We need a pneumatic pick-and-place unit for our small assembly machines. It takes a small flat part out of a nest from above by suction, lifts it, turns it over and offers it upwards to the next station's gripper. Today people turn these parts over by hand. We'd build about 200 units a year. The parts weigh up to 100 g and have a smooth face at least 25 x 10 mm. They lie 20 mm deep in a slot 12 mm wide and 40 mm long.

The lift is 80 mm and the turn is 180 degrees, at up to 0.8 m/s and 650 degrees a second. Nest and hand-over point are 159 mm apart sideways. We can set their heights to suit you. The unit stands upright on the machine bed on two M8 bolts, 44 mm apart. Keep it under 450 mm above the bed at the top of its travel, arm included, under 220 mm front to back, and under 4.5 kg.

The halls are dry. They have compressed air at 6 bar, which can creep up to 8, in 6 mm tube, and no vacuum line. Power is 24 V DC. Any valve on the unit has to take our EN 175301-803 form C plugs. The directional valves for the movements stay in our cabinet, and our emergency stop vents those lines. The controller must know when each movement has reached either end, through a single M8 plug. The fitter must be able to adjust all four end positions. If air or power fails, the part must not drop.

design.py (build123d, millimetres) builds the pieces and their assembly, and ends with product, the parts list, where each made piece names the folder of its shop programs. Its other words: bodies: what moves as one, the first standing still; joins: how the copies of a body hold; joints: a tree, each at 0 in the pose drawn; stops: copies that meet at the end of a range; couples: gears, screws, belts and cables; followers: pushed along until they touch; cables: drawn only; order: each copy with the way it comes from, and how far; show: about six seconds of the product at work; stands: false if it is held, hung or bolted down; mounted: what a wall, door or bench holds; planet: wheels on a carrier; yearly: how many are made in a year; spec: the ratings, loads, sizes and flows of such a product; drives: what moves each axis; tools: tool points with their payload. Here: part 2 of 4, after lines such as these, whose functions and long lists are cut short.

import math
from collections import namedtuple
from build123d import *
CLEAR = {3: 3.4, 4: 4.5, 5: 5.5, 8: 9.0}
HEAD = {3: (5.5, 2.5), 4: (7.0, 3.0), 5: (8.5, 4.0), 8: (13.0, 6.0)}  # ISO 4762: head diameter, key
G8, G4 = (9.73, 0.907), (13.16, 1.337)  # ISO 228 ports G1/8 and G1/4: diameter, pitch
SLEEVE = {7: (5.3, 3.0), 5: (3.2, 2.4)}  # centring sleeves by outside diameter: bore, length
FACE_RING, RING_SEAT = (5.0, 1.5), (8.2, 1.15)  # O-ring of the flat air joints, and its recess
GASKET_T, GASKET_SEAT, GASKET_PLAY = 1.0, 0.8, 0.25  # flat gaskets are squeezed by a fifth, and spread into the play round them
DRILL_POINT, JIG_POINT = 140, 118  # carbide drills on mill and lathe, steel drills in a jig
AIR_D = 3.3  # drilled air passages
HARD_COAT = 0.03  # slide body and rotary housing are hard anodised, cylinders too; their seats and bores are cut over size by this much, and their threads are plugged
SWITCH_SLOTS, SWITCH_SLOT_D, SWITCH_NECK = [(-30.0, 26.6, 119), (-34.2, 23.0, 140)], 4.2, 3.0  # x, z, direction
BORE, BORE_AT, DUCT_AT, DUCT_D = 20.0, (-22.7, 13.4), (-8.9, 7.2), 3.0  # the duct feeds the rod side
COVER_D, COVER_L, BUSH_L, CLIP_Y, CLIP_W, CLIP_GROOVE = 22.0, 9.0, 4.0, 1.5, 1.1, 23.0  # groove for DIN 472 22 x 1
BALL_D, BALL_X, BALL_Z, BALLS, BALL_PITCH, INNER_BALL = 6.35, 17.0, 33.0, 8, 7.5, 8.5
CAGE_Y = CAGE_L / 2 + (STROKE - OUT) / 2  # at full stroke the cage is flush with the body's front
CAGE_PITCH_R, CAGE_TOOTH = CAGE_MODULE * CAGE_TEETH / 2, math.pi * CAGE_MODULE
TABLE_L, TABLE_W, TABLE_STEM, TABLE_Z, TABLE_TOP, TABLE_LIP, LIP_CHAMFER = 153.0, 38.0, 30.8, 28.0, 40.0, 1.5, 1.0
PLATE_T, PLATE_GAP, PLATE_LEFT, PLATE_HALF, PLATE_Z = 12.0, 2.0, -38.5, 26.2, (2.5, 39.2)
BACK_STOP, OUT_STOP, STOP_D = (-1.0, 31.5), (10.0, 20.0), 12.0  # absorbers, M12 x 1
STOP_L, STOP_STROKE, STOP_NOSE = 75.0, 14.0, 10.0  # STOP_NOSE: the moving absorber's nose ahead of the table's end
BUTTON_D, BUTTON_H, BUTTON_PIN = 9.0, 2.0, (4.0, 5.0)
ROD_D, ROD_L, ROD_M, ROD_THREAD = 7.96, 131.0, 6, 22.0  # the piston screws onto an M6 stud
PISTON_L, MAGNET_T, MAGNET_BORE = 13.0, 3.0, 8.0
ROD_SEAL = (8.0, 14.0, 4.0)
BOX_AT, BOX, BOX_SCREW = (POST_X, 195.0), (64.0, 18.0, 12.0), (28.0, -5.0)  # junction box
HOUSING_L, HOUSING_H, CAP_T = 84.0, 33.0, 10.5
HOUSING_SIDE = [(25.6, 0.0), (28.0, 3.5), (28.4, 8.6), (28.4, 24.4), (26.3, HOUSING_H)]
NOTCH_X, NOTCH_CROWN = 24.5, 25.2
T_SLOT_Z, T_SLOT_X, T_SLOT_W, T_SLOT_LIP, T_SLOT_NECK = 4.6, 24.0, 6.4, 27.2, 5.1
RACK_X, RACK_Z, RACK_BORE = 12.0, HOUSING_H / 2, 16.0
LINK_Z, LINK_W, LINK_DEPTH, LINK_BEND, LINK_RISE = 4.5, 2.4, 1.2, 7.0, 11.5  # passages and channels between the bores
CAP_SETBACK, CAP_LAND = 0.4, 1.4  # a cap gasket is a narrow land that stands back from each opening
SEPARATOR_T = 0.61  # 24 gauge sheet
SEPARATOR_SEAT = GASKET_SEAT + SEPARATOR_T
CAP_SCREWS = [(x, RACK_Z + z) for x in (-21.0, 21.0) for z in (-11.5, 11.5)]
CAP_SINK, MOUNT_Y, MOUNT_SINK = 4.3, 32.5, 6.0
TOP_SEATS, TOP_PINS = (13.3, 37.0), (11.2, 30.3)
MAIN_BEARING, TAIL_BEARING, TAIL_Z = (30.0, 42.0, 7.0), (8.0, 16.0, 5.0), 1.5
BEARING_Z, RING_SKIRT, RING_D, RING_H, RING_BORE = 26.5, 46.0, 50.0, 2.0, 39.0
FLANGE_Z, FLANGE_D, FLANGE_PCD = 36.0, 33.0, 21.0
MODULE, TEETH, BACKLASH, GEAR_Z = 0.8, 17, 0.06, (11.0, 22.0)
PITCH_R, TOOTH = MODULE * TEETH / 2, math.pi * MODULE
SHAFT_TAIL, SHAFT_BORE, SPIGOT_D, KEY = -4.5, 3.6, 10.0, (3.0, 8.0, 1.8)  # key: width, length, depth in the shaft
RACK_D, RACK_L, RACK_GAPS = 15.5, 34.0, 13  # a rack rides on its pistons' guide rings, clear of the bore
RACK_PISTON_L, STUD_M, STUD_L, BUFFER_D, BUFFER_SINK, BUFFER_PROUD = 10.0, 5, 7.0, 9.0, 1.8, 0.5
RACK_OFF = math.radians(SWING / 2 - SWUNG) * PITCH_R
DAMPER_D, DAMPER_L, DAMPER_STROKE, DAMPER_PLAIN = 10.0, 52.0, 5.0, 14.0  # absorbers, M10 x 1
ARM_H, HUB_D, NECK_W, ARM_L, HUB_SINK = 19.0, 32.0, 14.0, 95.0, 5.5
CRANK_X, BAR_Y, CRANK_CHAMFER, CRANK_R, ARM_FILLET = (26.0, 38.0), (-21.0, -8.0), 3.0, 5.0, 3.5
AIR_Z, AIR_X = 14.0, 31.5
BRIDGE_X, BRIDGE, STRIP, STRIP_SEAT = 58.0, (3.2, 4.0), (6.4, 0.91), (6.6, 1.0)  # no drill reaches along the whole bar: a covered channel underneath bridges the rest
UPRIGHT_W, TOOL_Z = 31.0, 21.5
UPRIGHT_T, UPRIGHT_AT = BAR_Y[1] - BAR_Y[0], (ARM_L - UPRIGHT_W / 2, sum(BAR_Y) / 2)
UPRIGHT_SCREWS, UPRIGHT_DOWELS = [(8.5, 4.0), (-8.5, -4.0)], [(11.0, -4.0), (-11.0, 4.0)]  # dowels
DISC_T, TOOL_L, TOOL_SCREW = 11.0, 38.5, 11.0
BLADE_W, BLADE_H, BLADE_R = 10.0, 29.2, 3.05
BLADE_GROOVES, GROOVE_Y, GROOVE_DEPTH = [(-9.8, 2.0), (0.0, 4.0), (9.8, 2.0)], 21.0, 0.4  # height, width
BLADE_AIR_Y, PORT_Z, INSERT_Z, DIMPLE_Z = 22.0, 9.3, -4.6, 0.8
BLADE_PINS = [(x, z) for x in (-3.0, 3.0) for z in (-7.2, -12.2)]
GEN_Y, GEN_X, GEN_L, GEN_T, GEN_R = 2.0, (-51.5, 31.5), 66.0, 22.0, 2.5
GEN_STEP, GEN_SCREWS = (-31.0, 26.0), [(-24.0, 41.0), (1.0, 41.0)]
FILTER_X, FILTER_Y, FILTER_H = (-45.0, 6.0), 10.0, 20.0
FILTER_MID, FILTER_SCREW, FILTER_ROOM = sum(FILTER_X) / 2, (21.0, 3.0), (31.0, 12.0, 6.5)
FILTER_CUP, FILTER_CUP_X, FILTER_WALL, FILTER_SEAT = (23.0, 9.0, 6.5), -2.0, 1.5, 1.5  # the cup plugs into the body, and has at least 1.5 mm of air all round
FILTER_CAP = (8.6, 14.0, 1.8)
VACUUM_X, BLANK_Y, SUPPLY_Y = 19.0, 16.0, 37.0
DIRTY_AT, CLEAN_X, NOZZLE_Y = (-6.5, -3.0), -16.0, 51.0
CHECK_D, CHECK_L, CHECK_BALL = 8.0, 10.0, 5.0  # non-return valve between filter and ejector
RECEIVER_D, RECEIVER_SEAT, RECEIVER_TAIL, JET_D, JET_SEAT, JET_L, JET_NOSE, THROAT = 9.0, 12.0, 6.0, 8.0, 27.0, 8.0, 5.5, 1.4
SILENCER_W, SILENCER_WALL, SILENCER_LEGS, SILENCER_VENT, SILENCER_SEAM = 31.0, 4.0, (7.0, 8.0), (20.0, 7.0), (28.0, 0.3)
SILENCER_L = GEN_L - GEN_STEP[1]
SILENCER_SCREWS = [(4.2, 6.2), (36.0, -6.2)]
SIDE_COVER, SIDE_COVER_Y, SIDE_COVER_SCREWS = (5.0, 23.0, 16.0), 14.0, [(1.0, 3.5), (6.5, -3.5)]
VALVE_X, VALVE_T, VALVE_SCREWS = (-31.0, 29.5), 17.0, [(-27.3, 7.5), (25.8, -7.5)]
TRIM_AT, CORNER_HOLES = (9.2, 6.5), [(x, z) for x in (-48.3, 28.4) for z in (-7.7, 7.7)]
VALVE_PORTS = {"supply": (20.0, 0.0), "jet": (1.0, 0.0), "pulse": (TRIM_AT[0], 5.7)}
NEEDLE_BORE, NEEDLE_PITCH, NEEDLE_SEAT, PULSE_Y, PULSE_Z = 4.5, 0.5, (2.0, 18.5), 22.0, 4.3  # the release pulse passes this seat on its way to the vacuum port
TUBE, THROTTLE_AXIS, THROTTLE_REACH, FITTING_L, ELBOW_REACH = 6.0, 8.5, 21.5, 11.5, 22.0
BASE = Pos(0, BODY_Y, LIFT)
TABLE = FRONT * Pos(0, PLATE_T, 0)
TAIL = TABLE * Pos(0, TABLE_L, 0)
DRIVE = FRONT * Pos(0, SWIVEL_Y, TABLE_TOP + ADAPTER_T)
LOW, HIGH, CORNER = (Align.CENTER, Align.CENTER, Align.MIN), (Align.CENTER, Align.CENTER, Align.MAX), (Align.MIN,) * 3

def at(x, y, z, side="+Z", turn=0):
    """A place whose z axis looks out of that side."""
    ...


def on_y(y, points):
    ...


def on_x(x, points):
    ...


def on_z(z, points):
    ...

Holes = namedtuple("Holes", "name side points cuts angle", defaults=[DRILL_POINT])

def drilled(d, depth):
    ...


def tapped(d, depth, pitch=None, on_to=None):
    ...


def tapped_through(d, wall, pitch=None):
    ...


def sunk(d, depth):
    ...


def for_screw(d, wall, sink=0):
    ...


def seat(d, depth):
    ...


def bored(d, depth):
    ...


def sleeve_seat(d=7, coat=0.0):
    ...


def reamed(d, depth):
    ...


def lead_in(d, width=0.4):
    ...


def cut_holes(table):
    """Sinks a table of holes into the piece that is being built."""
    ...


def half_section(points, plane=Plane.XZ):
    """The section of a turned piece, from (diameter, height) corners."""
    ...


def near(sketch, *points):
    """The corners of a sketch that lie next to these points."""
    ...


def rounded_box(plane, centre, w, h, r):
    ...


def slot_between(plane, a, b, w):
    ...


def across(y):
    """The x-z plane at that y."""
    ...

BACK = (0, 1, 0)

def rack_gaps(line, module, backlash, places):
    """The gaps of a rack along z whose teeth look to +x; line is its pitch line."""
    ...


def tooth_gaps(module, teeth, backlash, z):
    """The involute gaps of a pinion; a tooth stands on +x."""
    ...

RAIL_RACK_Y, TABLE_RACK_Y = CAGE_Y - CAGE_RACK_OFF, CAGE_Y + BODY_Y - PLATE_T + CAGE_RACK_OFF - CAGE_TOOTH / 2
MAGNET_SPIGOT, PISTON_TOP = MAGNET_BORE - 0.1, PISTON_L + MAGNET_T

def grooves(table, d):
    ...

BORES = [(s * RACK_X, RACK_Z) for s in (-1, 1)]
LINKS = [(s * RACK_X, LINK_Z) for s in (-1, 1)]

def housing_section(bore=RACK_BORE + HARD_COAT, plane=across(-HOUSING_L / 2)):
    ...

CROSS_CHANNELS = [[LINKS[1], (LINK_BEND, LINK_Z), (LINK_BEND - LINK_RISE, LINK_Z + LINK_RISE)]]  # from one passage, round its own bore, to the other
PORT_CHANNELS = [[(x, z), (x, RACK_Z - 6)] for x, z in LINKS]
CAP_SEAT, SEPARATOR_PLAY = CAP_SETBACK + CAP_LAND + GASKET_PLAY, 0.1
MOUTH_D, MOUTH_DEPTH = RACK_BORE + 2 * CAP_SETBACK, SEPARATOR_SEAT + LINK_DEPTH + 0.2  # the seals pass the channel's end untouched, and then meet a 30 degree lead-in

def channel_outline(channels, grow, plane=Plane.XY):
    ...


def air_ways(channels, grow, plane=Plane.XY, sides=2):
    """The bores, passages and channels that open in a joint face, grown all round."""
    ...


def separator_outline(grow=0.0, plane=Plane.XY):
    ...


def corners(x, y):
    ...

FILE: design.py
HOUSING_HOLES = [
    Holes("pinion chamber", "+Z", [(0, 0, HOUSING_H)], seat(13.5, HOUSING_H - 6) + seat(RACK_BORE, HOUSING_H - 9)),
    Holes("bearing ring seat", "+Z", [(0, 0, HOUSING_H)], bored(RING_SKIRT + HARD_COAT, HOUSING_H - BEARING_Z) + seat(38, HOUSING_H - BEARING_Z + 0.6) + lead_in(RING_SKIRT, 0.3)),
    Holes("adapter screws", "+Z", [(0, s * MOUNT_Y, HOUSING_H) for s in (-1, 1)], for_screw(5, HOUSING_H, MOUNT_SINK)),
    Holes("accessory seats", "+Z", corners(*TOP_SEATS), sleeve_seat(coat=HARD_COAT)),
    Holes("accessory pins", "+Z", corners(*TOP_PINS), drilled(3, 2.5)),
    Holes("tail bearing seat", "-Z", [(0, 0, 0)], bored(TAIL_BEARING[1] + 0.02 + HARD_COAT, TAIL_Z + TAIL_BEARING[2]) + lead_in(TAIL_BEARING[1], 0.3)),
    Holes("adapter sleeves", "-Z", [(0, s * MOUNT_Y, 0) for s in (-1, 1)], sleeve_seat(coat=HARD_COAT)),
    *[Holes("cap screws", side, on_y(s * HOUSING_L / 2, CAP_SCREWS), tapped(4, 11)) for s, side in ((-1, "-Y"), (1, "+Y"))],
    Holes("bore mouths", "-Y", on_y(-HOUSING_L / 2, BORES), seat(MOUTH_D, MOUTH_DEPTH)),
    Holes("bore lead-in", "+Y", on_y(HOUSING_L / 2, BORES), lead_in(RACK_BORE)),
]


def make_rotary_housing():
    front = across(-HOUSING_L / 2)
    with BuildPart() as housing:
        extrude(housing_section(), amount=HOUSING_L, dir=BACK)
        extrude(separator_outline(SEPARATOR_PLAY, front), amount=SEPARATOR_T, dir=BACK, mode=Mode.SUBTRACT)
        extrude(air_ways(CROSS_CHANNELS, CAP_SEAT, front), amount=SEPARATOR_SEAT, dir=BACK, mode=Mode.SUBTRACT)
        extrude(channel_outline(CROSS_CHANNELS, 0, front), amount=SEPARATOR_SEAT + LINK_DEPTH, dir=BACK, mode=Mode.SUBTRACT)
        cut_holes(HOUSING_HOLES)
        with Locations(*[at(x, MOUTH_DEPTH - HOUSING_L / 2, z, "-Y") for x, z in BORES]):
            Cone(MOUTH_D / 2 - 1, MOUTH_D / 2, math.sqrt(3), align=HIGH, mode=Mode.SUBTRACT)
    return housing.part


def cap_outline():
    low, high = HOUSING_SIDE[2][1], HOUSING_SIDE[3][1]
    with BuildSketch(Plane.XZ) as outline:
        with BuildLine():
            Polyline((NOTCH_X, high), *HOUSING_SIDE[3:], (0, HOUSING_H), (0, 0), *HOUSING_SIDE[:3], (NOTCH_X, low))
            ThreePointArc((NOTCH_X, low), (NOTCH_CROWN, RACK_Z), (NOTCH_X, high))
        make_face()
        fillet(near(outline, (NOTCH_X, low), (NOTCH_X, high)), 1.25)  # the cutter's radius
        mirror(about=Plane.YZ)
    return outline.sketch


def gasket_flat(channels, sides=2):
    with BuildSketch() as flat:
        add(air_ways(channels, CAP_SETBACK + CAP_LAND, sides=sides))
        add(air_ways(channels, CAP_SETBACK, sides=sides), mode=Mode.SUBTRACT)
    return flat.sketch


def make_cap_gasket():
    with BuildPart() as gasket:
        extrude(gasket_flat(CROSS_CHANNELS), amount=GASKET_T)
    return gasket.part


def make_port_gasket():  # one for each bore
    with BuildPart() as gasket:
        extrude(gasket_flat(PORT_CHANNELS, 1), amount=GASKET_T)
    return gasket.part


def separator_flat():
    with BuildSketch() as flat:
        add(separator_outline())
        with Locations(*BORES):
            Circle(RACK_BORE / 2 + 0.1, mode=Mode.SUBTRACT)
        with Locations(*LINKS):
            Circle(DUCT_D / 2, mode=Mode.SUBTRACT)
    return flat.sketch


def make_separator_plate():
    """Between two gaskets, it parts the front cap's channel from the housing's, where the two cross"""
    with BuildPart() as plate:
        extrude(separator_flat(), amount=SEPARATOR_T)
    return plate.part


CAP_SCREW_HOLES = Holes("housing screws", "+Y", on_y(CAP_T, CAP_SCREWS), for_screw(4, CAP_T, CAP_SINK))
ABSORBER_CAP_HOLES = [CAP_SCREW_HOLES, Holes("absorbers", "+Y", on_y(CAP_T, BORES), tapped_through(DAMPER_D, CAP_T, 1))]
PORT_CAP_HOLES = [CAP_SCREW_HOLES, Holes("air ports", "+Y", on_y(CAP_T, BORES), tapped_through(5, CAP_T))]


def cap(channels, holes):
    with BuildPart() as plate:
        extrude(cap_outline(), amount=CAP_T, dir=BACK)
        extrude(air_ways(channels, CAP_SEAT, Plane.XZ), amount=GASKET_SEAT, dir=BACK, mode=Mode.SUBTRACT)
        extrude(channel_outline(channels, 0, Plane.XZ), amount=GASKET_SEAT + LINK_DEPTH, dir=BACK, mode=Mode.SUBTRACT)
        cut_holes(holes)
    return plate.part


def make_absorber_cap():
    return cap(CROSS_CHANNELS, ABSORBER_CAP_HOLES)


def make_port_cap():
    return cap(PORT_CHANNELS, PORT_CAP_HOLES)


RACK_LINE = RACK_X - PITCH_R  # pitch line, from the rack's axis
RACK_GAP_Z = [TOOTH / 4 + TOOTH * (k - RACK_GAPS // 2) for k in range(RACK_GAPS)]
RACK_HOLES = [Holes("piston stud", side, [(0, 0, s * RACK_L / 2)], tapped(STUD_M, STUD_L + 1.3)) for s, side in ((-1, "-Z"), (1, "+Z"))]
RACK_CHAMFER = 0.5


def make_rack():
    with BuildPart() as rack:
        Cylinder(RACK_D / 2, RACK_L)
        chamfer(rack.edges().filter_by(GeomType.CIRCLE), RACK_CHAMFER)
        with Locations((RACK_LINE + MODULE, 0, 0)):
            Box(RACK_D, RACK_D, RACK_L, align=(Align.MIN, Align.CENTER, Align.CENTER), mode=Mode.SUBTRACT)
        extrude(rack_gaps(RACK_LINE, MODULE, BACKLASH, RACK_GAP_Z), amount=RACK_D / 2, both=True, mode=Mode.SUBTRACT)
        cut_holes(RACK_HOLES)
    return rack.part


RACK_PISTON_D, RACK_PISTON_TOP = RACK_BORE - 0.3, MAGNET_T + RACK_PISTON_L
RACK_PISTON_GROOVES, STUD_GROOVES = [(12.5, 7.5, 2.7), (13.0, 4.0, 2.6)], [(3.8, -1.5, 1.5)]  # seal and guide ring; thread relief
RACK_PISTON_OUTSIDE = [(3.8, -STUD_L), (STUD_M, 0.6 - STUD_L), (STUD_M, 0), (MAGNET_SPIGOT, 0), (MAGNET_SPIGOT, MAGNET_T), (RACK_PISTON_D - 0.8, MAGNET_T), (RACK_PISTON_D, MAGNET_T + 0.4), (RACK_PISTON_D, RACK_PISTON_TOP)]
BEAD_D, BEAD_GROOVE = BUFFER_D + 0.2, (BUFFER_D + 0.4, 0.9)  # the buffer's bead, and the undercut that it springs into
RACK_PISTON_HOLES = [Holes("pin spanner", "+Z", [(s * 6.2, 0, RACK_PISTON_TOP) for s in (-1, 1)], drilled(1.6, 1.6), JIG_POINT)]


def make_rack_piston():
    floor = RACK_PISTON_TOP - BUFFER_SINK
    with BuildPart() as piston:
        revolve(half_section([(0, -STUD_L), *RACK_PISTON_OUTSIDE, (BUFFER_D, RACK_PISTON_TOP), (BUFFER_D, floor), (0, floor)]), Axis.Z)
        grooves(RACK_PISTON_GROOVES, RACK_PISTON_D)
        grooves(STUD_GROOVES, STUD_M)
        with Locations((0, 0, floor)):
            Cylinder(BEAD_GROOVE[0] / 2, BEAD_GROOVE[1], align=LOW, mode=Mode.SUBTRACT)
        cut_holes(RACK_PISTON_HOLES)
    return piston.part


BUFFER_OUTSIDE = [(BUFFER_D - 0.3, 0), (BEAD_D, 0.5), (BEAD_D, 0.8), (BUFFER_D + 0.05, 0.8), (BUFFER_D + 0.05, BUFFER_SINK + BUFFER_PROUD)]


def make_buffer():
    with BuildPart() as buffer:
        revolve(half_section([(0, 0), *BUFFER_OUTSIDE, (0, BUFFER_SINK + BUFFER_PROUD)]), Axis.Z)
    return buffer.part


GEAR_D, SHAFT_NECK, SPIGOT_FIT, JOURNAL = 2 * (PITCH_R + MODULE), 11.4, SPIGOT_D + 0.025, TAIL_BEARING[0] + 0.006
SHOULDER_Z = TAIL_Z + TAIL_BEARING[2]
SHAFT_LOWER = [(JOURNAL - 1, SHAFT_TAIL), (JOURNAL, SHAFT_TAIL + 1), (JOURNAL, SHOULDER_Z), (10.4, SHOULDER_Z), (10.4, GEAR_Z[0]), (GEAR_D, GEAR_Z[0])]
SHAFT_UPPER = [(GEAR_D, GEAR_Z[1]), (SHAFT_NECK, GEAR_Z[1]), (SHAFT_NECK, BEARING_Z), (SPIGOT_FIT, BEARING_Z), (SPIGOT_FIT, FLANGE_Z - 0.4), (SPIGOT_FIT - 0.6, FLANGE_Z)]
SHAFT_GROOVES = [(7.6, TAIL_Z - 0.9, 0.9)]  # DIN 471 8 x 0.8
KEY_Z, KEY_FLOOR = BEARING_Z + 0.3 + KEY[1] / 2, SPIGOT_D / 2 - KEY[2]


def keyseat():
    reach = (KEY[1] - KEY[0]) / 2
    return slot_between(Plane.YZ.offset(KEY_FLOOR), (0, KEY_Z - reach), (0, KEY_Z + reach), KEY[0])


def make_pinion_shaft():
    """Vacuum passes through it. The flange is keyed on, which gives the hob its run-out"""
    with BuildPart() as shaft:
        revolve(half_section([(SHAFT_BORE, SHAFT_TAIL), *SHAFT_LOWER, *SHAFT_UPPER, (SHAFT_BORE, FLANGE_Z)]), Axis.Z)
        grooves(SHAFT_GROOVES, JOURNAL)
        extrude(tooth_gaps(MODULE, TEETH, BACKLASH, GEAR_Z[0]), amount=GEAR_Z[1] - GEAR_Z[0], dir=(0, 0, 1), mode=Mode.SUBTRACT)
        extrude(keyseat(), amount=KEY[0], mode=Mode.SUBTRACT)
    return shaft.part


COLLAR_Z, KEYWAY_TO = BEARING_Z + MAIN_BEARING[2], KEY_FLOOR + KEY[0] + 0.2
FLANGE_FIT = MAIN_BEARING[0] + 0.005  # k5; with the 0.008 that the shaft adds, the C3 bearing keeps some clearance
FLANGE_OUTSIDE = [(FLANGE_FIT - 0.8, BEARING_Z), (FLANGE_FIT, BEARING_Z + 0.4), (FLANGE_FIT, COLLAR_Z), (FLANGE_D, COLLAR_Z), (FLANGE_D, FLANGE_Z)]
FLANGE_INSIDE = [(SPIGOT_D + 0.6, BEARING_Z), (SPIGOT_D, BEARING_Z + 0.3), (SPIGOT_D, FLANGE_Z)]
HUB_SCREW = FLANGE_PCD / 2 * math.sqrt(0.5)
FLANGE_HOLES = [Holes("arm screws", "+Z", [(i * HUB_SCREW, k * HUB_SCREW, FLANGE_Z) for i in (-1, 1) for k in (-1, 1)], tapped_through(4, FLANGE_Z - BEARING_Z) + sleeve_seat())]


def make_flange():
    with BuildPart() as flange:
        revolve(half_section(FLANGE_OUTSIDE + FLANGE_INSIDE[::-1]), Axis.Z)
        with Locations((0, 0, BEARING_Z)):
            Box(KEYWAY_TO, KEY[0], FLANGE_Z, align=(Align.MIN, Align.CENTER, Align.MIN), mode=Mode.SUBTRACT)
        cut_holes(FLANGE_HOLES)
    return flange.part


RING_FOOT, RING_FIT, RING_TOP = BEARING_Z + 0.2, RING_SKIRT + 0.08, HOUSING_H + RING_H
RING_OUTSIDE = [(RING_FIT - 0.6, RING_FOOT), (RING_FIT, RING_FOOT + 0.6), (RING_FIT, HOUSING_H), (RING_D, HOUSING_H), (RING_D, RING_TOP - 0.6), (RING_D - 1.2, RING_TOP)]
RING_SEAT_D = MAIN_BEARING[1] + 0.06  # the thin skirt closes by 0.04 as it is pressed in; the bearing stays free in it, and is bonded
RING_INSIDE = [(RING_SEAT_D + 0.6, RING_FOOT), (RING_SEAT_D, RING_FOOT + 0.3), (RING_SEAT_D, COLLAR_Z), (RING_BORE, COLLAR_Z), (RING_BORE, RING_TOP)]


def make_bearing_ring():
    with BuildPart() as ring:
        revolve(half_section(RING_OUTSIDE + RING_INSIDE[::-1]), Axis.Z)
    return ring.part


# ================================================================ arm, upright and holder
def arm_outline():
    neck = NECK_W / 2
    with BuildSketch() as outline:
        Polygon((0, -neck), (CRANK_X[0], -neck), (CRANK_X[0], BAR_Y[0]), (ARM_L, BAR_Y[0]), (ARM_L, BAR_Y[1]), (CRANK_X[1], BAR_Y[1]), (CRANK_X[1], neck), (0, neck), align=None)
        Circle(HUB_D / 2)
        chamfer(near(outline, (CRANK_X[1], neck)), CRANK_CHAMFER)
        fillet(near(outline, (CRANK_X[0], BAR_Y[0])), CRANK_R)
        fillet(near(outline, (CRANK_X[0], -neck), (CRANK_X[1], BAR_Y[1]), (HUB_D / 2, neck), (HUB_D / 2, -neck)), ARM_FILLET)
    return outline.sketch


def plugged(depth):
    """A passage behind an M4 plug."""
    return tapped(4, 5.5, on_to=depth) + lead_in(4, 0.5)


def under_upright(points, z):
    return [(UPRIGHT_AT[0] + x, UPRIGHT_AT[1] + y, z) for x, y in points]


HUB_SCREWS, ARM_SINK = [(s * HUB_SCREW, s * HUB_SCREW) for s in (-1, 1)], 3.5
ARM_PLUGS = [("+X", (CRANK_X[1], 0, AIR_Z), CRANK_X[1]), ("+Y", (AIR_X, NECK_W / 2, AIR_Z), NECK_W / 2 - UPRIGHT_AT[1] + 1),
             ("+X", (ARM_L, UPRIGHT_AT[1], AIR_Z), ARM_L - BRIDGE_X + 1), ("-Z", (*UPRIGHT_AT, 0), ARM_H + 0.5)]
BRIDGE_ENDS = [(x, UPRIGHT_AT[1]) for x in (AIR_X, BRIDGE_X)]
ARM_HOLES = [
    Holes("flange screws", "+Z", on_z(ARM_H, HUB_SCREWS), for_screw(4, ARM_H, HUB_SINK)),
    Holes("upright O-ring", "+Z", [(*UPRIGHT_AT, ARM_H)], seat(*RING_SEAT)),
    Holes("upright dowels", "+Z", under_upright(UPRIGHT_DOWELS, ARM_H), reamed(2.48, 3.5)),
    Holes("flange sleeves", "-Z", on_z(0, HUB_SCREWS), sleeve_seat()),
    Holes("vacuum inlet", "-Z", [(0, 0, 0)], drilled(AIR_D, AIR_Z + 1) + seat(*RING_SEAT)),
    Holes("risers of the channel", "-Z", on_z(0, BRIDGE_ENDS), drilled(AIR_D, AIR_Z + 1)),
    Holes("upright screws", "-Z", under_upright(UPRIGHT_SCREWS, 0), drilled(3.2, ARM_H + 0.5) + seat(6.8, ARM_SINK)),
    *[Holes("vacuum drilling", side, [point], plugged(depth), JIG_POINT) for side, point, depth in ARM_PLUGS],
]


def bridge_outline(w):
    return slot_between(Plane.XY, *BRIDGE_ENDS, w)


def make_arm():
    with BuildPart() as arm:
        extrude(arm_outline(), amount=ARM_H)
        for w, depth in (STRIP_SEAT, BRIDGE):
            extrude(bridge_outline(w), amount=depth, mode=Mode.SUBTRACT)
        cut_holes(ARM_HOLES)
    return arm.part


def make_cover_strip():
    with BuildPart() as strip:
        extrude(bridge_outline(STRIP[0]), amount=STRIP[1])
    return strip.part


def upright_outline():
    with BuildSketch(across(-UPRIGHT_T / 2)) as outline:
        Rectangle(UPRIGHT_W, TOOL_Z, align=(Align.CENTER, Align.MIN))
        with Locations((0, TOOL_Z)):
            Circle(UPRIGHT_W / 2)
    return outline.sketch


UPRIGHT_H, CROWN_SINK = TOOL_Z + UPRIGHT_W / 2, 0.5
UPRIGHT_HOLES = [
    Holes("holder screws", "+Y", [(s * TOOL_SCREW, UPRIGHT_T / 2, TOOL_Z) for s in (-1, 1)], tapped(3, 9.2, on_to=10.5) + sleeve_seat(5)),
    Holes("vacuum outlet", "-Y", [(0, -UPRIGHT_T / 2, TOOL_Z)], tapped(4, 4.5, on_to=UPRIGHT_T + 0.5) + lead_in(4, 0.5)),
    Holes("arm screws", "-Z", on_z(0, UPRIGHT_SCREWS), tapped(3, 10.5)),
    Holes("arm dowels", "-Z", on_z(0, UPRIGHT_DOWELS), reamed(2.53, 3.5)),
    Holes("vacuum inlet", "-Z", [(0, 0, 0)], drilled(AIR_D, TOOL_Z)),
    Holes("gauge tapping", "+Z", [(0, 0, UPRIGHT_H)], tapped(3, 7, on_to=UPRIGHT_W / 2) + sunk(6, CROWN_SINK)),
]


def make_upright():
    with BuildPart() as upright:
        extrude(upright_outline(), amount=UPRIGHT_T, dir=BACK)
        cut_holes(UPRIGHT_HOLES)
    return upright.part


TOOL_SINK, CUP_STUD = 3.3, 4.5
TOOL_HOLES = [
    Holes("screws", "+Y", [(s * TOOL_SCREW, DISC_T, 0) for s in (-1, 1)], drilled(CLEAR[3], DISC_T + 0.5) + sunk(5.8, TOOL_SINK)),
    Holes("suction ports", "+Y", [(0, TOOL_L, z) for z in (INSERT_Z, PORT_Z)], tapped(4, CUP_STUD + 1.2) + drilled(2, TOOL_L - BLADE_AIR_Y)),
    Holes("part relief", "+Y", [(0, TOOL_L, DIMPLE_Z)], sunk(4.8, 0.8)),
    Holes("lead holes", "+Y", on_y(TOOL_L, BLADE_PINS), drilled(2, 6)),
    Holes("sleeves", "-Y", [(s * TOOL_SCREW, 0, 0) for s in (-1, 1)], sleeve_seat(5)),
    Holes("vacuum inlet", "-Y", [(0, 0, 0)], drilled(AIR_D, BLADE_AIR_Y) + seat(*RING_SEAT)),
    Holes("vacuum drilling", "+Z", [(0, BLADE_AIR_Y, BLADE_H / 2)], tapped(4, 4.2, on_to=BLADE_H / 2 - INSERT_Z + 1) + lead_in(4, 0.5), JIG_POINT),
]


def blade_grooves(s):
    return [slot_between(Plane.YZ.offset(s * BLADE_W / 2), (GROOVE_Y + w / 2, z), (TOOL_L + w, z), w) for z, w in BLADE_GROOVES]


def make_holder():
    with BuildPart() as holder:
        with Locations(at(0, 0, 0, "+Y")):
            Cylinder(UPRIGHT_W / 2, TOOL_L, align=LOW)
        with BuildSketch():
            with Locations(*[(s * (BLADE_W + UPRIGHT_W) / 2, DISC_T + TOOL_L / 2) for s in (-1, 1)]):
                RectangleRounded(UPRIGHT_W, TOOL_L, BLADE_R)
        extrude(amount=UPRIGHT_W, both=True, mode=Mode.SUBTRACT)
        with Locations(*[(0, DISC_T + TOOL_L / 2, s * (BLADE_H + BLADE_W) / 2) for s in (-1, 1)]):
            Box(UPRIGHT_W, TOOL_L, BLADE_W, mode=Mode.SUBTRACT)
        for s in (-1, 1):
            for groove in blade_grooves(s):
                extrude(groove, amount=GROOVE_DEPTH, dir=(-s, 0, 0), mode=Mode.SUBTRACT)
        cut_holes(TOOL_HOLES)
    return holder.part


# ================================================================ vacuum generator
def generator_outline():
    (x0, x1), (f0, f1) = GEN_X, FILTER_X
    with BuildSketch(Plane.XY.offset(-GEN_T / 2)) as outline:
        Polygon((x0, 0), (f0, 0), (f0, FILTER_Y), (f1, FILTER_Y), (f1, 0), (x1, 0), (x1, GEN_L), (GEN_STEP[0], GEN_L), GEN_STEP, (x0, GEN_STEP[1]), align=None)
        fillet(near(outline, (f0, FILTER_Y), (f1, FILTER_Y), GEN_STEP), GEN_R)  # the cutter's radius
    return outline.sketch


FILTER_SCREWS = [(s * FILTER_SCREW[0], s * FILTER_SCREW[1]) for s in (-1, 1)]
GEN_HOLES = [
    Holes("post screws", "-Z", on_z(-GEN_T / 2, GEN_SCREWS), for_screw(5, GEN_T)),
    Holes("spare mounting hole", "-Z", [(-11.5, 60.5, -GEN_T / 2)], drilled(4.5, GEN_T + 0.5)),
    Holes("locating hole", "-Z", [(-11.5, GEN_SCREWS[0][1], -GEN_T / 2)], drilled(1.6, 3)),
    Holes("vacuum port G1/4", "-Y", [(VACUUM_X, 0, 0)], tapped(G4[0], 9, G4[1], on_to=BLANK_Y)),
    Holes("manifold screws", "-Y", on_y(0, CORNER_HOLES), tapped(3, 5)),
    Holes("pulse needle", "-Y", on_y(0, [TRIM_AT]), tapped(4, 14, NEEDLE_PITCH, on_to=NEEDLE_SEAT[1]) + drilled(NEEDLE_SEAT[0], PULSE_Y + 0.5) + reamed(NEEDLE_BORE, 6.5) + lead_in(NEEDLE_BORE, 0.3)),
    Holes("filter screws", "-Y", [(FILTER_MID + x, FILTER_Y, z) for x, z in FILTER_SCREWS], tapped(3, 6.5)),
    Holes("filter inlet", "-Y", on_y(FILTER_Y, [DIRTY_AT]), drilled(4, BLANK_Y - FILTER_Y + 1)),
    Holes("filter outlet", "-Y", [(CLEAN_X, FILTER_Y, 0)], drilled(4, NOZZLE_Y - FILTER_Y) + bored(CHECK_D, FILTER_SEAT + CHECK_L)),
    Holes("second vacuum port G1/4", "+X", [(GEN_X[1], BLANK_Y, 0)], tapped(G4[0], 8, G4[1], on_to=GEN_X[1] - VACUUM_X)),
    Holes("vacuum gallery", "+X", [(GEN_X[1], BLANK_Y, DIRTY_AT[1])], drilled(4, GEN_X[1] - DIRTY_AT[0])),
    Holes("needle to vacuum port", "+X", [(GEN_X[1], BLANK_Y, PULSE_Z)], drilled(3, GEN_X[1] - TRIM_AT[0])),
    Holes("supply port G1/8", "+X", [(GEN_X[1], SUPPLY_Y, 0)], tapped(G8[0], 7.5, G8[1], on_to=GEN_X[1] - VALVE_PORTS["supply"][0] + 1)),
    *[Holes(name, "+Y", on_y(GEN_L, [VALVE_PORTS[port]]), drilled(d, GEN_L - y) + seat(*RING_SEAT))
      for name, port, d, y in (("supply to valve", "supply", AIR_D, SUPPLY_Y), ("valve to jet", "jet", 2.5, NOZZLE_Y), ("valve to needle", "pulse", 4, PULSE_Y))],
    Holes("valve screws", "+Y", on_y(GEN_L, VALVE_SCREWS), tapped(3, 7.3)),
    Holes("nozzle bore", "-X", [(GEN_STEP[0], NOZZLE_Y, 0)], drilled(5, VALVE_PORTS["jet"][0] - GEN_STEP[0] + 2) + bored(JET_D, JET_SEAT) + bored(RECEIVER_D, RECEIVER_SEAT)),
    Holes("silencer screws", "-X", [(GEN_STEP[0], GEN_STEP[1] + y, z) for y, z in SILENCER_SCREWS], tapped(3, 8.3)),
    Holes("side cover screws", "-X", [(GEN_X[0], SIDE_COVER_Y + y, z) for y, z in SIDE_COVER_SCREWS], tapped(3, 7)),
]


def filter_seat():
    return rounded_box(across(FILTER_Y), (FILTER_MID + FILTER_CUP_X, 0), *FILTER_CUP[:2], GEN_R)


def make_generator_body():
    with BuildPart() as body:
        extrude(generator_outline(), amount=GEN_T, dir=(0, 0, 1))
        extrude(filter_seat(), amount=FILTER_SEAT, dir=BACK, mode=Mode.SUBTRACT)
        cut_holes(GEN_HOLES)
    return body.part


NEEDLE_SINK, NEEDLE_L, NEEDLE_HEAD_D, NEEDLE_THREAD, NEEDLE_SLOT = 0.2, 21.9, NEEDLE_BORE - 0.1, (-12.8, -6.9), (0.8, 1.0)
NEEDLE_GROOVES = [(3.0, -4.4, 1.5), (3.2, NEEDLE_THREAD[1], 1.5)]  # O-ring; thread relief
NEEDLE_OUTSIDE = [(1.2, -NEEDLE_L), (2.4, 5.7 - NEEDLE_L), (2.4, NEEDLE_THREAD[0]), (3.3, NEEDLE_THREAD[0]), (4, NEEDLE_THREAD[0] + 0.35),
                  (4, NEEDLE_THREAD[1]), (NEEDLE_HEAD_D, NEEDLE_THREAD[1] + 1.5), (NEEDLE_HEAD_D, 0)]


def make_trim_screw():
    """Its 6 degree point opens the seat by 0.3 mm2 a turn, and stands one turn open. The O-ring's friction keeps the setting."""
    with BuildPart() as needle:
        revolve(half_section([(0, -NEEDLE_L), *NEEDLE_OUTSIDE, (0, 0)]), Axis.Z)
        grooves(NEEDLE_GROOVES, NEEDLE_HEAD_D)
        Box(NEEDLE_BORE + 1, *NEEDLE_SLOT, align=HIGH, mode=Mode.SUBTRACT)
    return needle.part


JET_OUTSIDE = [(3, JET_L + JET_NOSE), (4.5, JET_L), (JET_D + 0.03, JET_L), (JET_D + 0.03, 0.5), (JET_D - 0.5, 0)]
JET_HOLES = [Holes("jet", "-Z", [(0, 0, 0)], drilled(AIR_D, JET_L) + drilled(THROAT, JET_L + JET_NOSE + 0.5)),
             Holes("widened exit", "+Z", [(0, 0, JET_L + JET_NOSE)], drilled(1.8, 2))]


def make_jet_nozzle():
    with BuildPart() as jet:
        revolve(half_section([(0, JET_L + JET_NOSE), *JET_OUTSIDE, (0, 0)]), Axis.Z)
        cut_holes(JET_HOLES)
    return jet.part


RECEIVER_L = RECEIVER_SEAT + RECEIVER_TAIL
RECEIVER_OUTSIDE = [(6.4, RECEIVER_L), (7, RECEIVER_L - 0.3), (7, RECEIVER_SEAT - 0.2), (RECEIVER_D + 0.03, RECEIVER_SEAT - 0.2), (RECEIVER_D + 0.03, 0.3), (RECEIVER_D - 0.3, 0)]
RECEIVER_INSIDE = [(3.6, RECEIVER_L), (2.5, RECEIVER_L - 4.5), (2.5, 0)]


def make_receiver_nozzle():
    with BuildPart() as receiver:
        revolve(half_section(RECEIVER_OUTSIDE + RECEIVER_INSIDE[::-1]), Axis.Z)
    return receiver.part


SILENCER_ROOM = (SILENCER_W - SILENCER_WALL, SILENCER_L - sum(SILENCER_LEGS))
SILENCER_MID, SILENCER_SINK = SILENCER_LEGS[0] + SILENCER_ROOM[1] / 2, 3.3
SILENCER_HOLES = [Holes("screws", "-X", on_x(-SILENCER_W, SILENCER_SCREWS), for_screw(3, SILENCER_W, SILENCER_SINK))]


def silencer_outline():
    with BuildSketch(Plane.XY.offset(-GEN_T / 2)) as outline:
        Rectangle(SILENCER_W, SILENCER_L, align=(Align.MAX, Align.MIN))
        fillet(near(outline, (-SILENCER_W, 0)), 4)
        chamfer(near(outline, (0, 0)), 1.6)
        with Locations((0, SILENCER_MID)):
            RectangleRounded(2 * SILENCER_ROOM[0], SILENCER_ROOM[1], GEN_R, mode=Mode.SUBTRACT)
    return outline.sketch


def silencer_vent(grow=0.0):
    return rounded_box(Plane.XZ, (-SILENCER_W / 2, 0), SILENCER_VENT[0] + grow, SILENCER_VENT[1] + grow, 1.7)


def make_silencer_frame():
    with BuildPart() as frame:
        extrude(silencer_outline(), amount=GEN_T, dir=(0, 0, 1))
        extrude(silencer_vent(), amount=SILENCER_LEGS[0] + 0.5, dir=BACK, mode=Mode.SUBTRACT)
        with BuildSketch():  # the seam of the end leg
            with Locations((-SILENCER_W, SILENCER_SEAM[0])):
                RegularPolygon(SILENCER_SEAM[1], 4)
        extrude(amount=GEN_T, both=True, mode=Mode.SUBTRACT)
        cut_holes(SILENCER_HOLES)
    return frame.part


BOWL_W, BOWL_T, BOWL_CHAMFER = FILTER_X[1] - FILTER_X[0] - 0.4, FILTER_Y - 0.5, 1.5
BOWL_HOLES = [Holes("screws", "-Y", on_y(-BOWL_T, FILTER_SCREWS), for_screw(3, BOWL_T))]


def bowl_outline():
    with BuildSketch(Plane.XY.offset(-FILTER_H / 2)) as outline:
        Rectangle(BOWL_W, BOWL_T, align=(Align.CENTER, Align.MAX))
        chamfer(near(outline, (-BOWL_W / 2, 0), (BOWL_W / 2, 0)), BOWL_CHAMFER)
    return outline.sketch


def bowl_room(grow=0.0, plane=Plane.XZ):
    return rounded_box(plane, (0, 0), FILTER_ROOM[0] + 2 * grow, FILTER_ROOM[1] + 2 * grow, GEN_R + grow)


GASKET_LAND = 2.0


def make_filter_bowl():
    """It is the same either way round."""
    with BuildPart() as bowl:
        extrude(bowl_outline(), amount=FILTER_H, dir=(0, 0, 1))
        extrude(bowl_room(), amount=-FILTER_ROOM[2], dir=BACK, mode=Mode.SUBTRACT)
        extrude(bowl_room(GASKET_LAND + GASKET_PLAY), amount=-GASKET_SEAT, dir=BACK, mode=Mode.SUBTRACT)
        cut_holes(BOWL_HOLES)
    return bowl.part


def filter_gasket_flat():
    with BuildSketch() as flat:
        add(bowl_room(GASKET_LAND, Plane.XY))
        add(bowl_room(0, Plane.XY), mode=Mode.SUBTRACT)
    return flat.sketch

def make_filter_gasket():
    with BuildPart() as gasket:
        extrude(filter_gasket_flat(), amount=GASKET_T)
    return gasket.part


CAP_RIBS, CAP_RIB_DEPTH = [-2.4, 0.0, 2.4], 0.4
FILTER_CAP_HOLES = [Holes("screw", "+Z", [(0, 0, FILTER_CAP[2])], for_screw(3, FILTER_CAP[2]))]


def filter_cap_outline():
    return rounded_box(Plane.XY, (0, -FILTER_SCREW[1]), FILTER_CAP[0], FILTER_CAP[1], 0.8)


def make_filter_cap():
    with BuildPart() as cover:
        extrude(filter_cap_outline(), amount=FILTER_CAP[2])
        with BuildSketch(across(FILTER_CAP[1])):  # finger grooves
            with Locations(*[(x, FILTER_CAP[2]) for x in CAP_RIBS]):
                RegularPolygon(CAP_RIB_DEPTH, 4)
        extrude(amount=2 * FILTER_CAP[1], mode=Mode.SUBTRACT)
        cut_holes(FILTER_CAP_HOLES)
    return cover.part


SIDE_COVER_SINK, SIDE_COVER_CHAMFER = 3.0, 1.0
SIDE_COVER_HOLES = [Holes("screws", "-X", on_x(-SIDE_COVER[0], SIDE_COVER_SCREWS), for_screw(3, SIDE_COVER[0], SIDE_COVER_SINK))]


def side_cover_outline():
    return rounded_box(Plane.YZ, (0, 0), SIDE_COVER[1], SIDE_COVER[2], 2.5)


def make_side_cover():
    """Blanks the face that takes an optional vacuum switch."""
    with BuildPart() as cover:
        extrude(side_cover_outline(), amount=-SIDE_COVER[0])
        chamfer(cover.faces().sort_by(Axis.X)[0].edges(), SIDE_COVER_CHAMFER)
        cut_holes(SIDE_COVER_HOLES)
    return cover.part


# ================================================================ bought parts
def turned(points):
    with BuildPart() as piece:
        revolve(half_section(points), Axis.Z)
    return piece.part


def ring(bore, outside, height):
    return turned([(bore, 0), (outside, 0), (outside, height), (bore, height)])


def hex_socket(key, z, depth):
    with BuildSketch(Plane.XY.offset(z)) as socket:
        RegularPolygon(key / 2, 6, major_radius=False)
    extrude(socket.sketch, amount=-depth, mode=Mode.SUBTRACT)


def with_socket(points, key, depth):
    with BuildPart() as piece:
        revolve(half_section(points), Axis.Z)
        hex_socket(key, max(z for _, z in points), depth)
    return piece.part


def shank(d, length):
    return [(0, -length), (0.76 * d, -length), (d, 0.12 * d - length), (d, 0)]


def make_cap_screw(d, length):
    head, key = HEAD[d]
    return with_socket([*shank(d, length), (head, 0), (head, 0.9 * d), (head - 0.16 * d, d), (0, d)], key, 0.55 * d)


def make_set_screw(length, d=4):
    return with_socket([*shank(d, length), (0, 0)], d / 2, 0.4 * d)


def make_button_screw(length):
    return with_socket([*shank(3, length), (5.7, 0), (5.7, 0.25), (5.1, 0.7), (4, 1.3), (2.5, 1.65), (0, 1.65)], 2, 1)


def make_countersunk_screw():
    return with_socket([*shank(4, 10)[:3], (4, -2.48), (8.96, 0), (0, 0)], 2.5, 1.8)


def make_port_plug():
    return with_socket([*shank(5, 4), (8, 0), (8, 1.3), (7.4, 1.6), (0, 1.6)], 2.5, 2.5)


def make_vacuum_plug():
    return with_socket([*shank(G4[0], 6.5), (17, 0), (17, 4), (15.5, 4.8), (0, 4.8)], 6, 5)


def make_dowel(d, length):
    return turned([(0, 0), (0.85 * d, 0), (d, 0.15 * d), (d, length - 0.15 * d), (0.85 * d, length), (0, length)])


def make_sleeve(d):
    bore, length = SLEEVE[d]
    return turned([(bore, -length / 2), (d - 0.5, -length / 2), (d - 0.01, 0.3 - length / 2), (d - 0.01, length / 2 - 0.3), (d - 0.5, length / 2), (bore, length / 2)])


def make_o_ring(bore, cord):
    with BuildPart() as o_ring:
        Torus((bore + cord) / 2, cord / 2)
    return o_ring.part


def make_ball(d):
    with BuildPart() as ball:
        Sphere(d / 2)
    return ball.part


def make_nut(d, flats, height):
    with BuildPart() as nut:
        with BuildSketch():
            RegularPolygon(flats / 2, 6, major_radius=False)
        extrude(amount=height)
        revolve(half_section([(flats, height), (flats + 3, height - 0.85), (flats + 3, height)]), Axis.Z, mode=Mode.SUBTRACT)
        Cylinder(d / 2, height, align=LOW, mode=Mode.SUBTRACT)
    return nut.part


NUT_SEAL, NUT_SEAT = (9.6, 11.8, 1.4), (12.8, 1.15)  # the moulded ring reaches into the absorber's thread


def make_sealing_nut():
    with BuildPart() as nut:
        add(make_nut(DAMPER_D, 13, 5))
        add(ring(DAMPER_D, 16, 1.5))
        Cylinder(NUT_SEAT[0] / 2, NUT_SEAT[1], align=LOW, mode=Mode.SUBTRACT)
    return nut.part


def make_rod_seal():
    bore, outside, h = ROD_SEAL
    return turned([(bore + 0.4, 0), (outside - 0.2, 0), (outside - 0.2, 1.6), (outside + 0.5, 3.3), (outside - 0.6, h), (12.2, h), (11, 2.2), (9.8, h), (bore + 0.6, h), (bore - 0.5, 3.3), (bore + 0.4, 1.6)])


def make_guide_ring(groove, bore):
    root, _, width = groove
    with BuildPart() as band:
        add(ring(root, bore - 0.04, width - 0.1))
        Box(bore, 1.5, 2 * width, align=(Align.MIN, Align.CENTER, Align.CENTER), mode=Mode.SUBTRACT)
    return band.part


def make_bore_circlip():
    outer = CLIP_GROOVE / 2
    with BuildPart() as clip:
        with BuildSketch():
            Circle(outer)
            with Locations((0, -0.5)):
                Circle(outer - 2, mode=Mode.SUBTRACT)
            with Locations((-4.4, -8.2), (4.4, -8.2)):
                Circle(2)
                Circle(1, mode=Mode.SUBTRACT)
            Rectangle(5.1, outer + 1, align=(Align.CENTER, Align.MAX), mode=Mode.SUBTRACT)
        extrude(amount=1)
    return clip.part


def make_shaft_circlip():
    inner = SHAFT_GROOVES[0][0] / 2
    with BuildPart() as clip:
        with BuildSketch():
            with Locations((0, 0.3)):
                Circle(inner + 1.2)
            with Locations((-2.1, -4.9), (2.1, -4.9)):
                Circle(1.4)
                Circle(0.6, mode=Mode.SUBTRACT)
            Circle(inner, mode=Mode.SUBTRACT)
            Rectangle(1.8, 8, align=(Align.CENTER, Align.MAX), mode=Mode.SUBTRACT)
        extrude(amount=0.8)
    return clip.part


def make_key():
    with BuildPart() as key:
        extrude(keyseat(), amount=KEY[0])
    return key.part


def make_bearing_inner(size, land):
    return ring(size[0], land, size[2])


def make_bearing_outer(size, land, shoulder):
    """The outer ring with its seals; the balls between are undrawn."""
    _, outside, w = size
    return turned([(land + 0.1, 0.3), (shoulder, 0.3), (shoulder, 0), (outside, 0), (outside, w), (shoulder, w), (shoulder, w - 0.3), (land + 0.1, w - 0.3)])


PLUNGER_D, PLUNGER_IN = 4.0, 4.0


def plunger_bore(stroke):
    depth = stroke + PLUNGER_IN
    return [(0, depth), (PLUNGER_D + 0.06, depth), (PLUNGER_D + 0.06, 0)]


def make_slide_absorber():
    return with_socket([*plunger_bore(STOP_STROKE), (10, 0), (10.6, 1), (STOP_D, 1.7), (STOP_D, STOP_L - 18), (11, STOP_L - 17.5), (11, STOP_L - 13), (11.7, STOP_L - 12.5),
                        (11.7, STOP_L - 0.6), (10.7, STOP_L), (0, STOP_L)], 8, 5)


def make_swivel_absorber():
    plain = DAMPER_L - DAMPER_PLAIN
    return with_socket([*plunger_bore(DAMPER_STROKE), (8.6, 0), (DAMPER_D, 0.7), (DAMPER_D, plain - 0.6), (8.8, plain), (8.8, DAMPER_L - 0.5), (8, DAMPER_L), (6.8, DAMPER_L),
                        (6.8, DAMPER_L - 0.3), (0, DAMPER_L - 0.3)], 3, 3)


def make_plunger(stroke):
    return turned([(0, -stroke), (PLUNGER_D - 0.8, -stroke), (PLUNGER_D, 0.4 - stroke), (PLUNGER_D, PLUNGER_IN), (0, PLUNGER_IN)])


def make_collar(reach):
    """The blue release collar of a push-in socket that ends at reach."""
    return turned([(TUBE + 0.1, reach - 6), (8.6, reach - 6), (8.6, reach - 5), (7.6, reach - 5), (7.6, reach - 1.8), (10.6, reach - 1.8), (10.6, reach - 0.5), (9.6, reach), (TUBE + 0.1, reach)])


def socket_bore(reach, start, d):
    return [(0, start), (d, start), (d, reach - 9), (TUBE + 0.1, reach - 9), (TUBE + 0.1, reach - 6), (8.6, reach - 6), (8.6, reach - 5), (7.6, reach - 5), (7.6, reach), (0, reach)]


def make_straight_fitting():
    with BuildPart() as fitting:
        revolve(half_section([*shank(5, 4), (9.6, 0), (9.6, FITTING_L - 2.3), (0, FITTING_L - 2.3)]), Axis.Z)
        revolve(half_section(socket_bore(FITTING_L, -4, 2.4)), Axis.Z, mode=Mode.SUBTRACT)
        hex_socket(2.5, 2.5, 4)
    return fitting.part


NEEDLE_HEAD = [(3, 24.5), (4.2, 24.5), (4.2, 26)]


def make_throttle_bolt():
    with BuildPart() as bolt:
        revolve(half_section([*shank(5, 4), (8, 0), (8, 1), (6, 1), (6, 14), (8.6, 14), (8.6, 15.5), (3, 15.5), *NEEDLE_HEAD, (0, NEEDLE_HEAD[-1][1])]), Axis.Z)
        for z, flats, height in ((15.5, 8, 3), (19, 6, 2.2)):  # spanner head, lock nut
            with BuildSketch(Plane.XY.offset(z)):
                RegularPolygon(flats / 2, 6, major_radius=False)
            extrude(amount=height)
        with Locations((0, 0, -4)):
            Cylinder(1.2, THROTTLE_AXIS + 5, align=LOW, mode=Mode.SUBTRACT)
        with Locations(at(0, 0, THROTTLE_AXIS, "+X")):
            Cylinder(1.1, 4, align=LOW, mode=Mode.SUBTRACT)
    return bolt.part


def make_throttle_banjo():
    with BuildPart() as banjo:
        with Locations((0, 0, 1)):
            Cylinder(4.4, 13, align=LOW)
        with Locations(at(0, 0, THROTTLE_AXIS, "+X")):
            add(turned([(0, 0), (7, 0), (7, 4.5), (10.2, 6.5), (10.2, THROTTLE_REACH - 2.3), (0, THROTTLE_REACH - 2.3)]))
            add(turned(socket_bore(THROTTLE_REACH, 0, 2.4)), mode=Mode.SUBTRACT)
        Cylinder(3, 15, align=LOW, mode=Mode.SUBTRACT)
    return banjo.part


def make_throttle_knob():
    return turned([(0, NEEDLE_HEAD[-1][1]), *NEEDLE_HEAD[::-1], (3, 23), (4.6, 23), (6, 24), (6, 26.8), (4.6, 27.8), (0, 27.8)])


def make_elbow_stud(size):
    (d, _), flats, height, _ = size
    with BuildPart() as stud:
        add(make_nut(4.2, flats, height))
        add(turned([(4.2, -6), (d - 1.4, -6), (d, -5.3), (d, 0), (6.2, 0), (6.2, height + 4), (4.2, height + 4)]))
    return stud.part


def make_elbow_body(size):
    _, flats, height, axis = size
    end = ELBOW_REACH - 4
    with BuildPart() as body:
        add(turned([(0, height), (flats - 2, height), (flats - 2, height + 4.5), (10, height + 5.5), (10, axis), (0, axis)]))
        with Locations((0, 0, axis)):
            Sphere(5.1)
        with Locations(at(0, 0, axis, "+X")):
            add(turned([(0, 0), (9.8, 0), (9.8, 6.5), (11.8, 7.5), (11.8, end - 0.4), (11.2, end), (0, end)]))
            add(turned(socket_bore(ELBOW_REACH, -1, 4)), mode=Mode.SUBTRACT)
        add(turned([(0, height), (6.2, height), (6.2, height + 4), (4.2, height + 4), (4.2, axis + 1), (0, axis + 1)]), mode=Mode.SUBTRACT)
    return body.part


def make_elbow_ring():
    return turned([(7.6, ELBOW_REACH - 4), (11, ELBOW_REACH - 4), (11, ELBOW_REACH - 1.8), (7.6, ELBOW_REACH - 1.8)])


COIL_Y, COIL_X, COIL_H, VALVE_SINK = (28.0, 45.0), (-24.5, 21.0), 15.0, 3.3
COIL_MID, COIL_SEAM, PLUG_THREAD = sum(COIL_Y) / 2, 0.5, (2.5, 6.0)
PIN_PLACES = [(COIL_MID, 4.0, 0), (COIL_MID, -4.0, 0), (COIL_MID + 4.0, 0.0, 90)]  # EN 175301-803 form C: live blades 8 apart, earth blade across them, M2.5 in the middle


def make_solenoid_valve():
    """Valve block, two pilots and their coils; the spools inside are undrawn."""
    x0, x1 = VALVE_X
    with BuildPart() as valve:
        with Locations((x0, 0, -GEN_T / 2)):
            Box(x1 - x0, VALVE_T, GEN_T, align=CORNER)
        with Locations(*[(x, VALVE_T, -COIL_H / 2) for x in (-22, -1.5)]):
            Box(20, COIL_Y[0] - VALVE_T, COIL_H, align=CORNER)
        for x, way in zip(COIL_X, (1, -1)):
            extrude(rounded_box(Plane.YZ.offset(x), (COIL_MID, 0), COIL_Y[1] - COIL_Y[0], COIL_H, 1), amount=way * (COIL_X[1] - COIL_X[0] - COIL_SEAM) / 2)
        cut_holes([Holes("screws", "+Y", on_y(VALVE_T, VALVE_SCREWS), for_screw(3, VALVE_T, VALVE_SINK)),
                   Holes("ports", "-Y", on_y(0, VALVE_PORTS.values()), sunk(AIR_D, 8)),
                   *[Holes("plug screw", side, [(x, COIL_MID, 0)], sunk(*PLUG_THREAD)) for x, side in zip(COIL_X, ("-X", "+X"))],
                   Holes("manual override", "-X", [(x0, VALVE_T / 2, -1)], sunk(7, 1)),
                   Holes("rivet", "-Z", [(9, 9, -GEN_T / 2)], sunk(4, 1))])
    return valve.part


def make_valve_pin():
    with BuildPart() as pin:
        Box(0.5, 2.4, 9, align=LOW)
    return pin.part


VENT_FLANGE, VENT_FLANGE_X = (18.8, 12.0, 1.5), -15.0  # lies behind the frame's leg, in a groove of the element


def make_silencer_element():
    w, length = SILENCER_ROOM
    with BuildPart() as element:
        with BuildSketch() as outline:
            Rectangle(w - 0.05, length - 0.1, align=(Align.MAX, Align.CENTER))
            fillet(outline.vertices().group_by(Axis.X)[0], GEN_R + 0.1)
        extrude(amount=GEN_T / 2 - 0.3, both=True)
        with Locations(at(0, NOZZLE_Y - GEN_STEP[1] - SILENCER_MID, 0, "+X")):
            Cylinder(3.55, w - 4, align=HIGH, mode=Mode.SUBTRACT)
        with Locations((0, -length / 2, 0)):
            Box(w, VENT_FLANGE[2] + 0.05, VENT_FLANGE[1] + 0.2, align=(Align.MAX, Align.MIN, Align.CENTER), mode=Mode.SUBTRACT)
    return element.part


def make_vent_insert():
    with BuildPart() as insert:
        extrude(silencer_vent(-0.2), amount=0.3 - SILENCER_LEGS[0], dir=BACK)
        extrude(rounded_box(Plane.XZ, (VENT_FLANGE_X, 0), VENT_FLANGE[0], VENT_FLANGE[1], 1), amount=VENT_FLANGE[2], dir=BACK)
    return insert.part


def make_filter_element():
    """A porous cup over the clean port; its rim is 0.08 tight in the body's seat."""
    w, h, depth = FILTER_CUP
    with BuildPart() as element:
        extrude(rounded_box(Plane.XZ, (0, 0), w + 0.08, h + 0.08, GEN_R + 0.04), amount=depth)
        extrude(rounded_box(Plane.XZ, (0, 0), w - 2 * FILTER_WALL, h - 2 * FILTER_WALL, GEN_R - FILTER_WALL), amount=depth - FILTER_WALL, mode=Mode.SUBTRACT)
    return element.part


CHECK_SEAT, CHECK_BAR = 0.5, 1.0  # where the 90 degree seat's cone would end
CHECK_BALL_Z = CHECK_SEAT + CHECK_BALL / math.sqrt(2)
CHECK_SPRING_Z = CHECK_BALL_Z + math.sqrt(CHECK_BALL**2 - 2.7**2) / 2


def make_check_sleeve():
    """A bar across its outlet carries the light spring that keeps the ball on the seat."""
    with BuildPart() as sleeve:
        revolve(half_section([(3.5, 0), (CHECK_D + 0.03, 0), (CHECK_D + 0.03, CHECK_L - 0.4), (CHECK_D - 0.5, CHECK_L), (6.4, CHECK_L), (6.4, CHECK_SEAT + 3.2), (3.5, CHECK_SEAT + 1.75)]), Axis.Z)
        with Locations((0, 0, CHECK_L)):
            Box(7, 1.2, CHECK_BAR, align=HIGH)
    return sleeve.part


CUP_ORIFICE = 0.6  # an uncovered cup spills only 3 l/min, so the other keeps its grip


def make_suction_stud():
    return with_socket([(CUP_ORIFICE, -CUP_STUD), *shank(4, CUP_STUD)[1:], (CUP_ORIFICE, 0)], 2, CUP_STUD - 0.8)


def make_suction_insert():
    """Its back seals on the blade, round the stud."""
    return turned([(2.4, 0), (5, 0), (8, 1.2), (8, 1.5), (7.8, 1.5), (2.4, 0.6)])


TIE_T, TIE_EYE_Y, TIE_EYE = 3.6, 13.0, (4.4, 2.2)


def make_tie_mount():
    with BuildPart() as mount:
        extrude(rounded_box(Plane.XY, (0, 0), 10.4, 11, 3), amount=TIE_T)
        with Locations((0, 9, 0)):
            Box(9, 9, 1.2, align=LOW)
        with Locations((0, TIE_EYE_Y, 0)):
            Box(9, 2.4, TIE_T + TIE_EYE[1] + 1.3, align=LOW)
        with Locations((0, TIE_EYE_Y, TIE_T + 0.1)):
            Box(TIE_EYE[0], 2.4, TIE_EYE[1], align=LOW, mode=Mode.SUBTRACT)
        with Locations((0, 0, TIE_T)):
            CounterSinkHole(2.15, 4.48, counter_sink_angle=90)
    return mount.part


SWITCH_D, SWITCH_L, LEAD_D = 4.0, 20.0, 2.2


def make_slide_switch():
    with BuildPart() as switch:
        with BuildSketch():
            Circle(SWITCH_D / 2)
            Rectangle(2.8, SWITCH_NECK - 0.2, align=(Align.MIN, Align.CENTER))
        extrude(amount=SWITCH_L / 2, both=True)
        with Locations(at(0, 0, SWITCH_L / 4, "-X")):  # the clamp screw's point, on the slot's floor
            Cone(1, 0.3, SWITCH_SLOT_D / 2, align=LOW)
    return switch.part


def make_swivel_switch():
    """Drops into the slot from the side; the cam that its screw turns under the lips is undrawn."""
    with BuildPart() as switch:
        with BuildSketch():
            Rectangle(4.3, T_SLOT_NECK - 0.2, align=(Align.MIN, Align.CENTER))
        extrude(amount=SWITCH_L / 2, both=True)
    return switch.part


BOX_SINK, BOX_PLUG_X, PLUG_L, PLUG_IN = 3.5, -11.0, 22.0, 5.5
SOCKETS = [(x, BOX[1] / 2, 6.5) for x in (-14.0, -26.0, 26.0, 14.0)]  # IEC 61076-2-104 M8, 3 poles; the plugs leave the way to the foot's bolt free


def make_junction_box():
    with BuildPart() as box:
        extrude(rounded_box(Plane.XY, (0, 0), BOX[0], BOX[1], 1), amount=BOX[2])
        with Locations((BOX_PLUG_X, 0, BOX[2])):
            Cylinder(4, 9, align=LOW)  # IEC 61076-2-104 M8 plug, 6 poles
        cut_holes([Holes("screws", "+Z", [(s * BOX_SCREW[0], BOX_SCREW[1], BOX[2]) for s in (-1, 1)], for_screw(3, BOX[2], BOX_SINK)),
                   Holes("plug", "+Z", [(BOX_PLUG_X, 0, BOX[2] + 9)], sunk(6, 8)),
                   Holes("sockets", "+Y", SOCKETS, sunk(8, PLUG_IN + 1))])
        with Locations((BOX_PLUG_X, 0, BOX[2] + 1)):
            Cylinder(0.3, 6, align=LOW)
            with PolarLocations(1.7, 5):
                Cylinder(0.3, 6, align=LOW)
    return box.part


def make_switch_plug():
    """Moulded onto a switch's lead; its three pins, which also key it, are undrawn."""
    bore = LEAD_D + 0.2
    return turned([*shank(8, PLUG_IN), (9.6, 0), (9.6, 7), (8.6, 7), (8.6, 16), (4.6, PLUG_L), (bore, PLUG_L), (bore, PLUG_L - 4), (0, PLUG_L - 4)])


# ================================================================ places that the assembly and the product share
ROD = TABLE * at(BORE_AT[0], 0, BORE_AT[1], "+Y")
PISTON = ROD * Pos(0, 0, ROD_L)
GLAND = BASE * at(BORE_AT[0], CLIP_Y + CLIP_W, BORE_AT[1], "+Y")
WALLS, FLANKS = [[frame * Pos(0, 0, BALL_Z) * Rot(0, turn, 0) for turn in (180, 0)] for frame in (BASE, TABLE)]  # the left row is the right one, turned over
CAGES = [wall * Pos(BALL_X, CAGE_Y, 0) for wall in WALLS]
CAGE_RACKS = [*[wall * at(BALL_X + CAGE_PITCH_R, RAIL_RACK_Y, 0, "+Y", 180) for wall in WALLS], *[flank * at(BALL_X - CAGE_PITCH_R, TABLE_RACK_Y, 0, "+Y") for flank in FLANKS]]
BACK_ABSORBER = BASE * at(BACK_STOP[0], TABLE_L - PLATE_GAP + BUTTON_H, BACK_STOP[1], "+Y")
OUT_ABSORBER = TAIL * at(OUT_STOP[0], -STOP_NOSE, OUT_STOP[1], "+Y")
RACKS = [DRIVE * at(-RACK_X, RACK_OFF, RACK_Z, "+Y"), DRIVE * at(RACK_X, -RACK_OFF, RACK_Z, "+Y", 180)]
RACK_ENDS = [rack * at(0, 0, s * RACK_L / 2, side) for rack in RACKS for s, side in ((-1, "-Z"), (1, "+Z"))]  # left front, left rear, right front, right rear
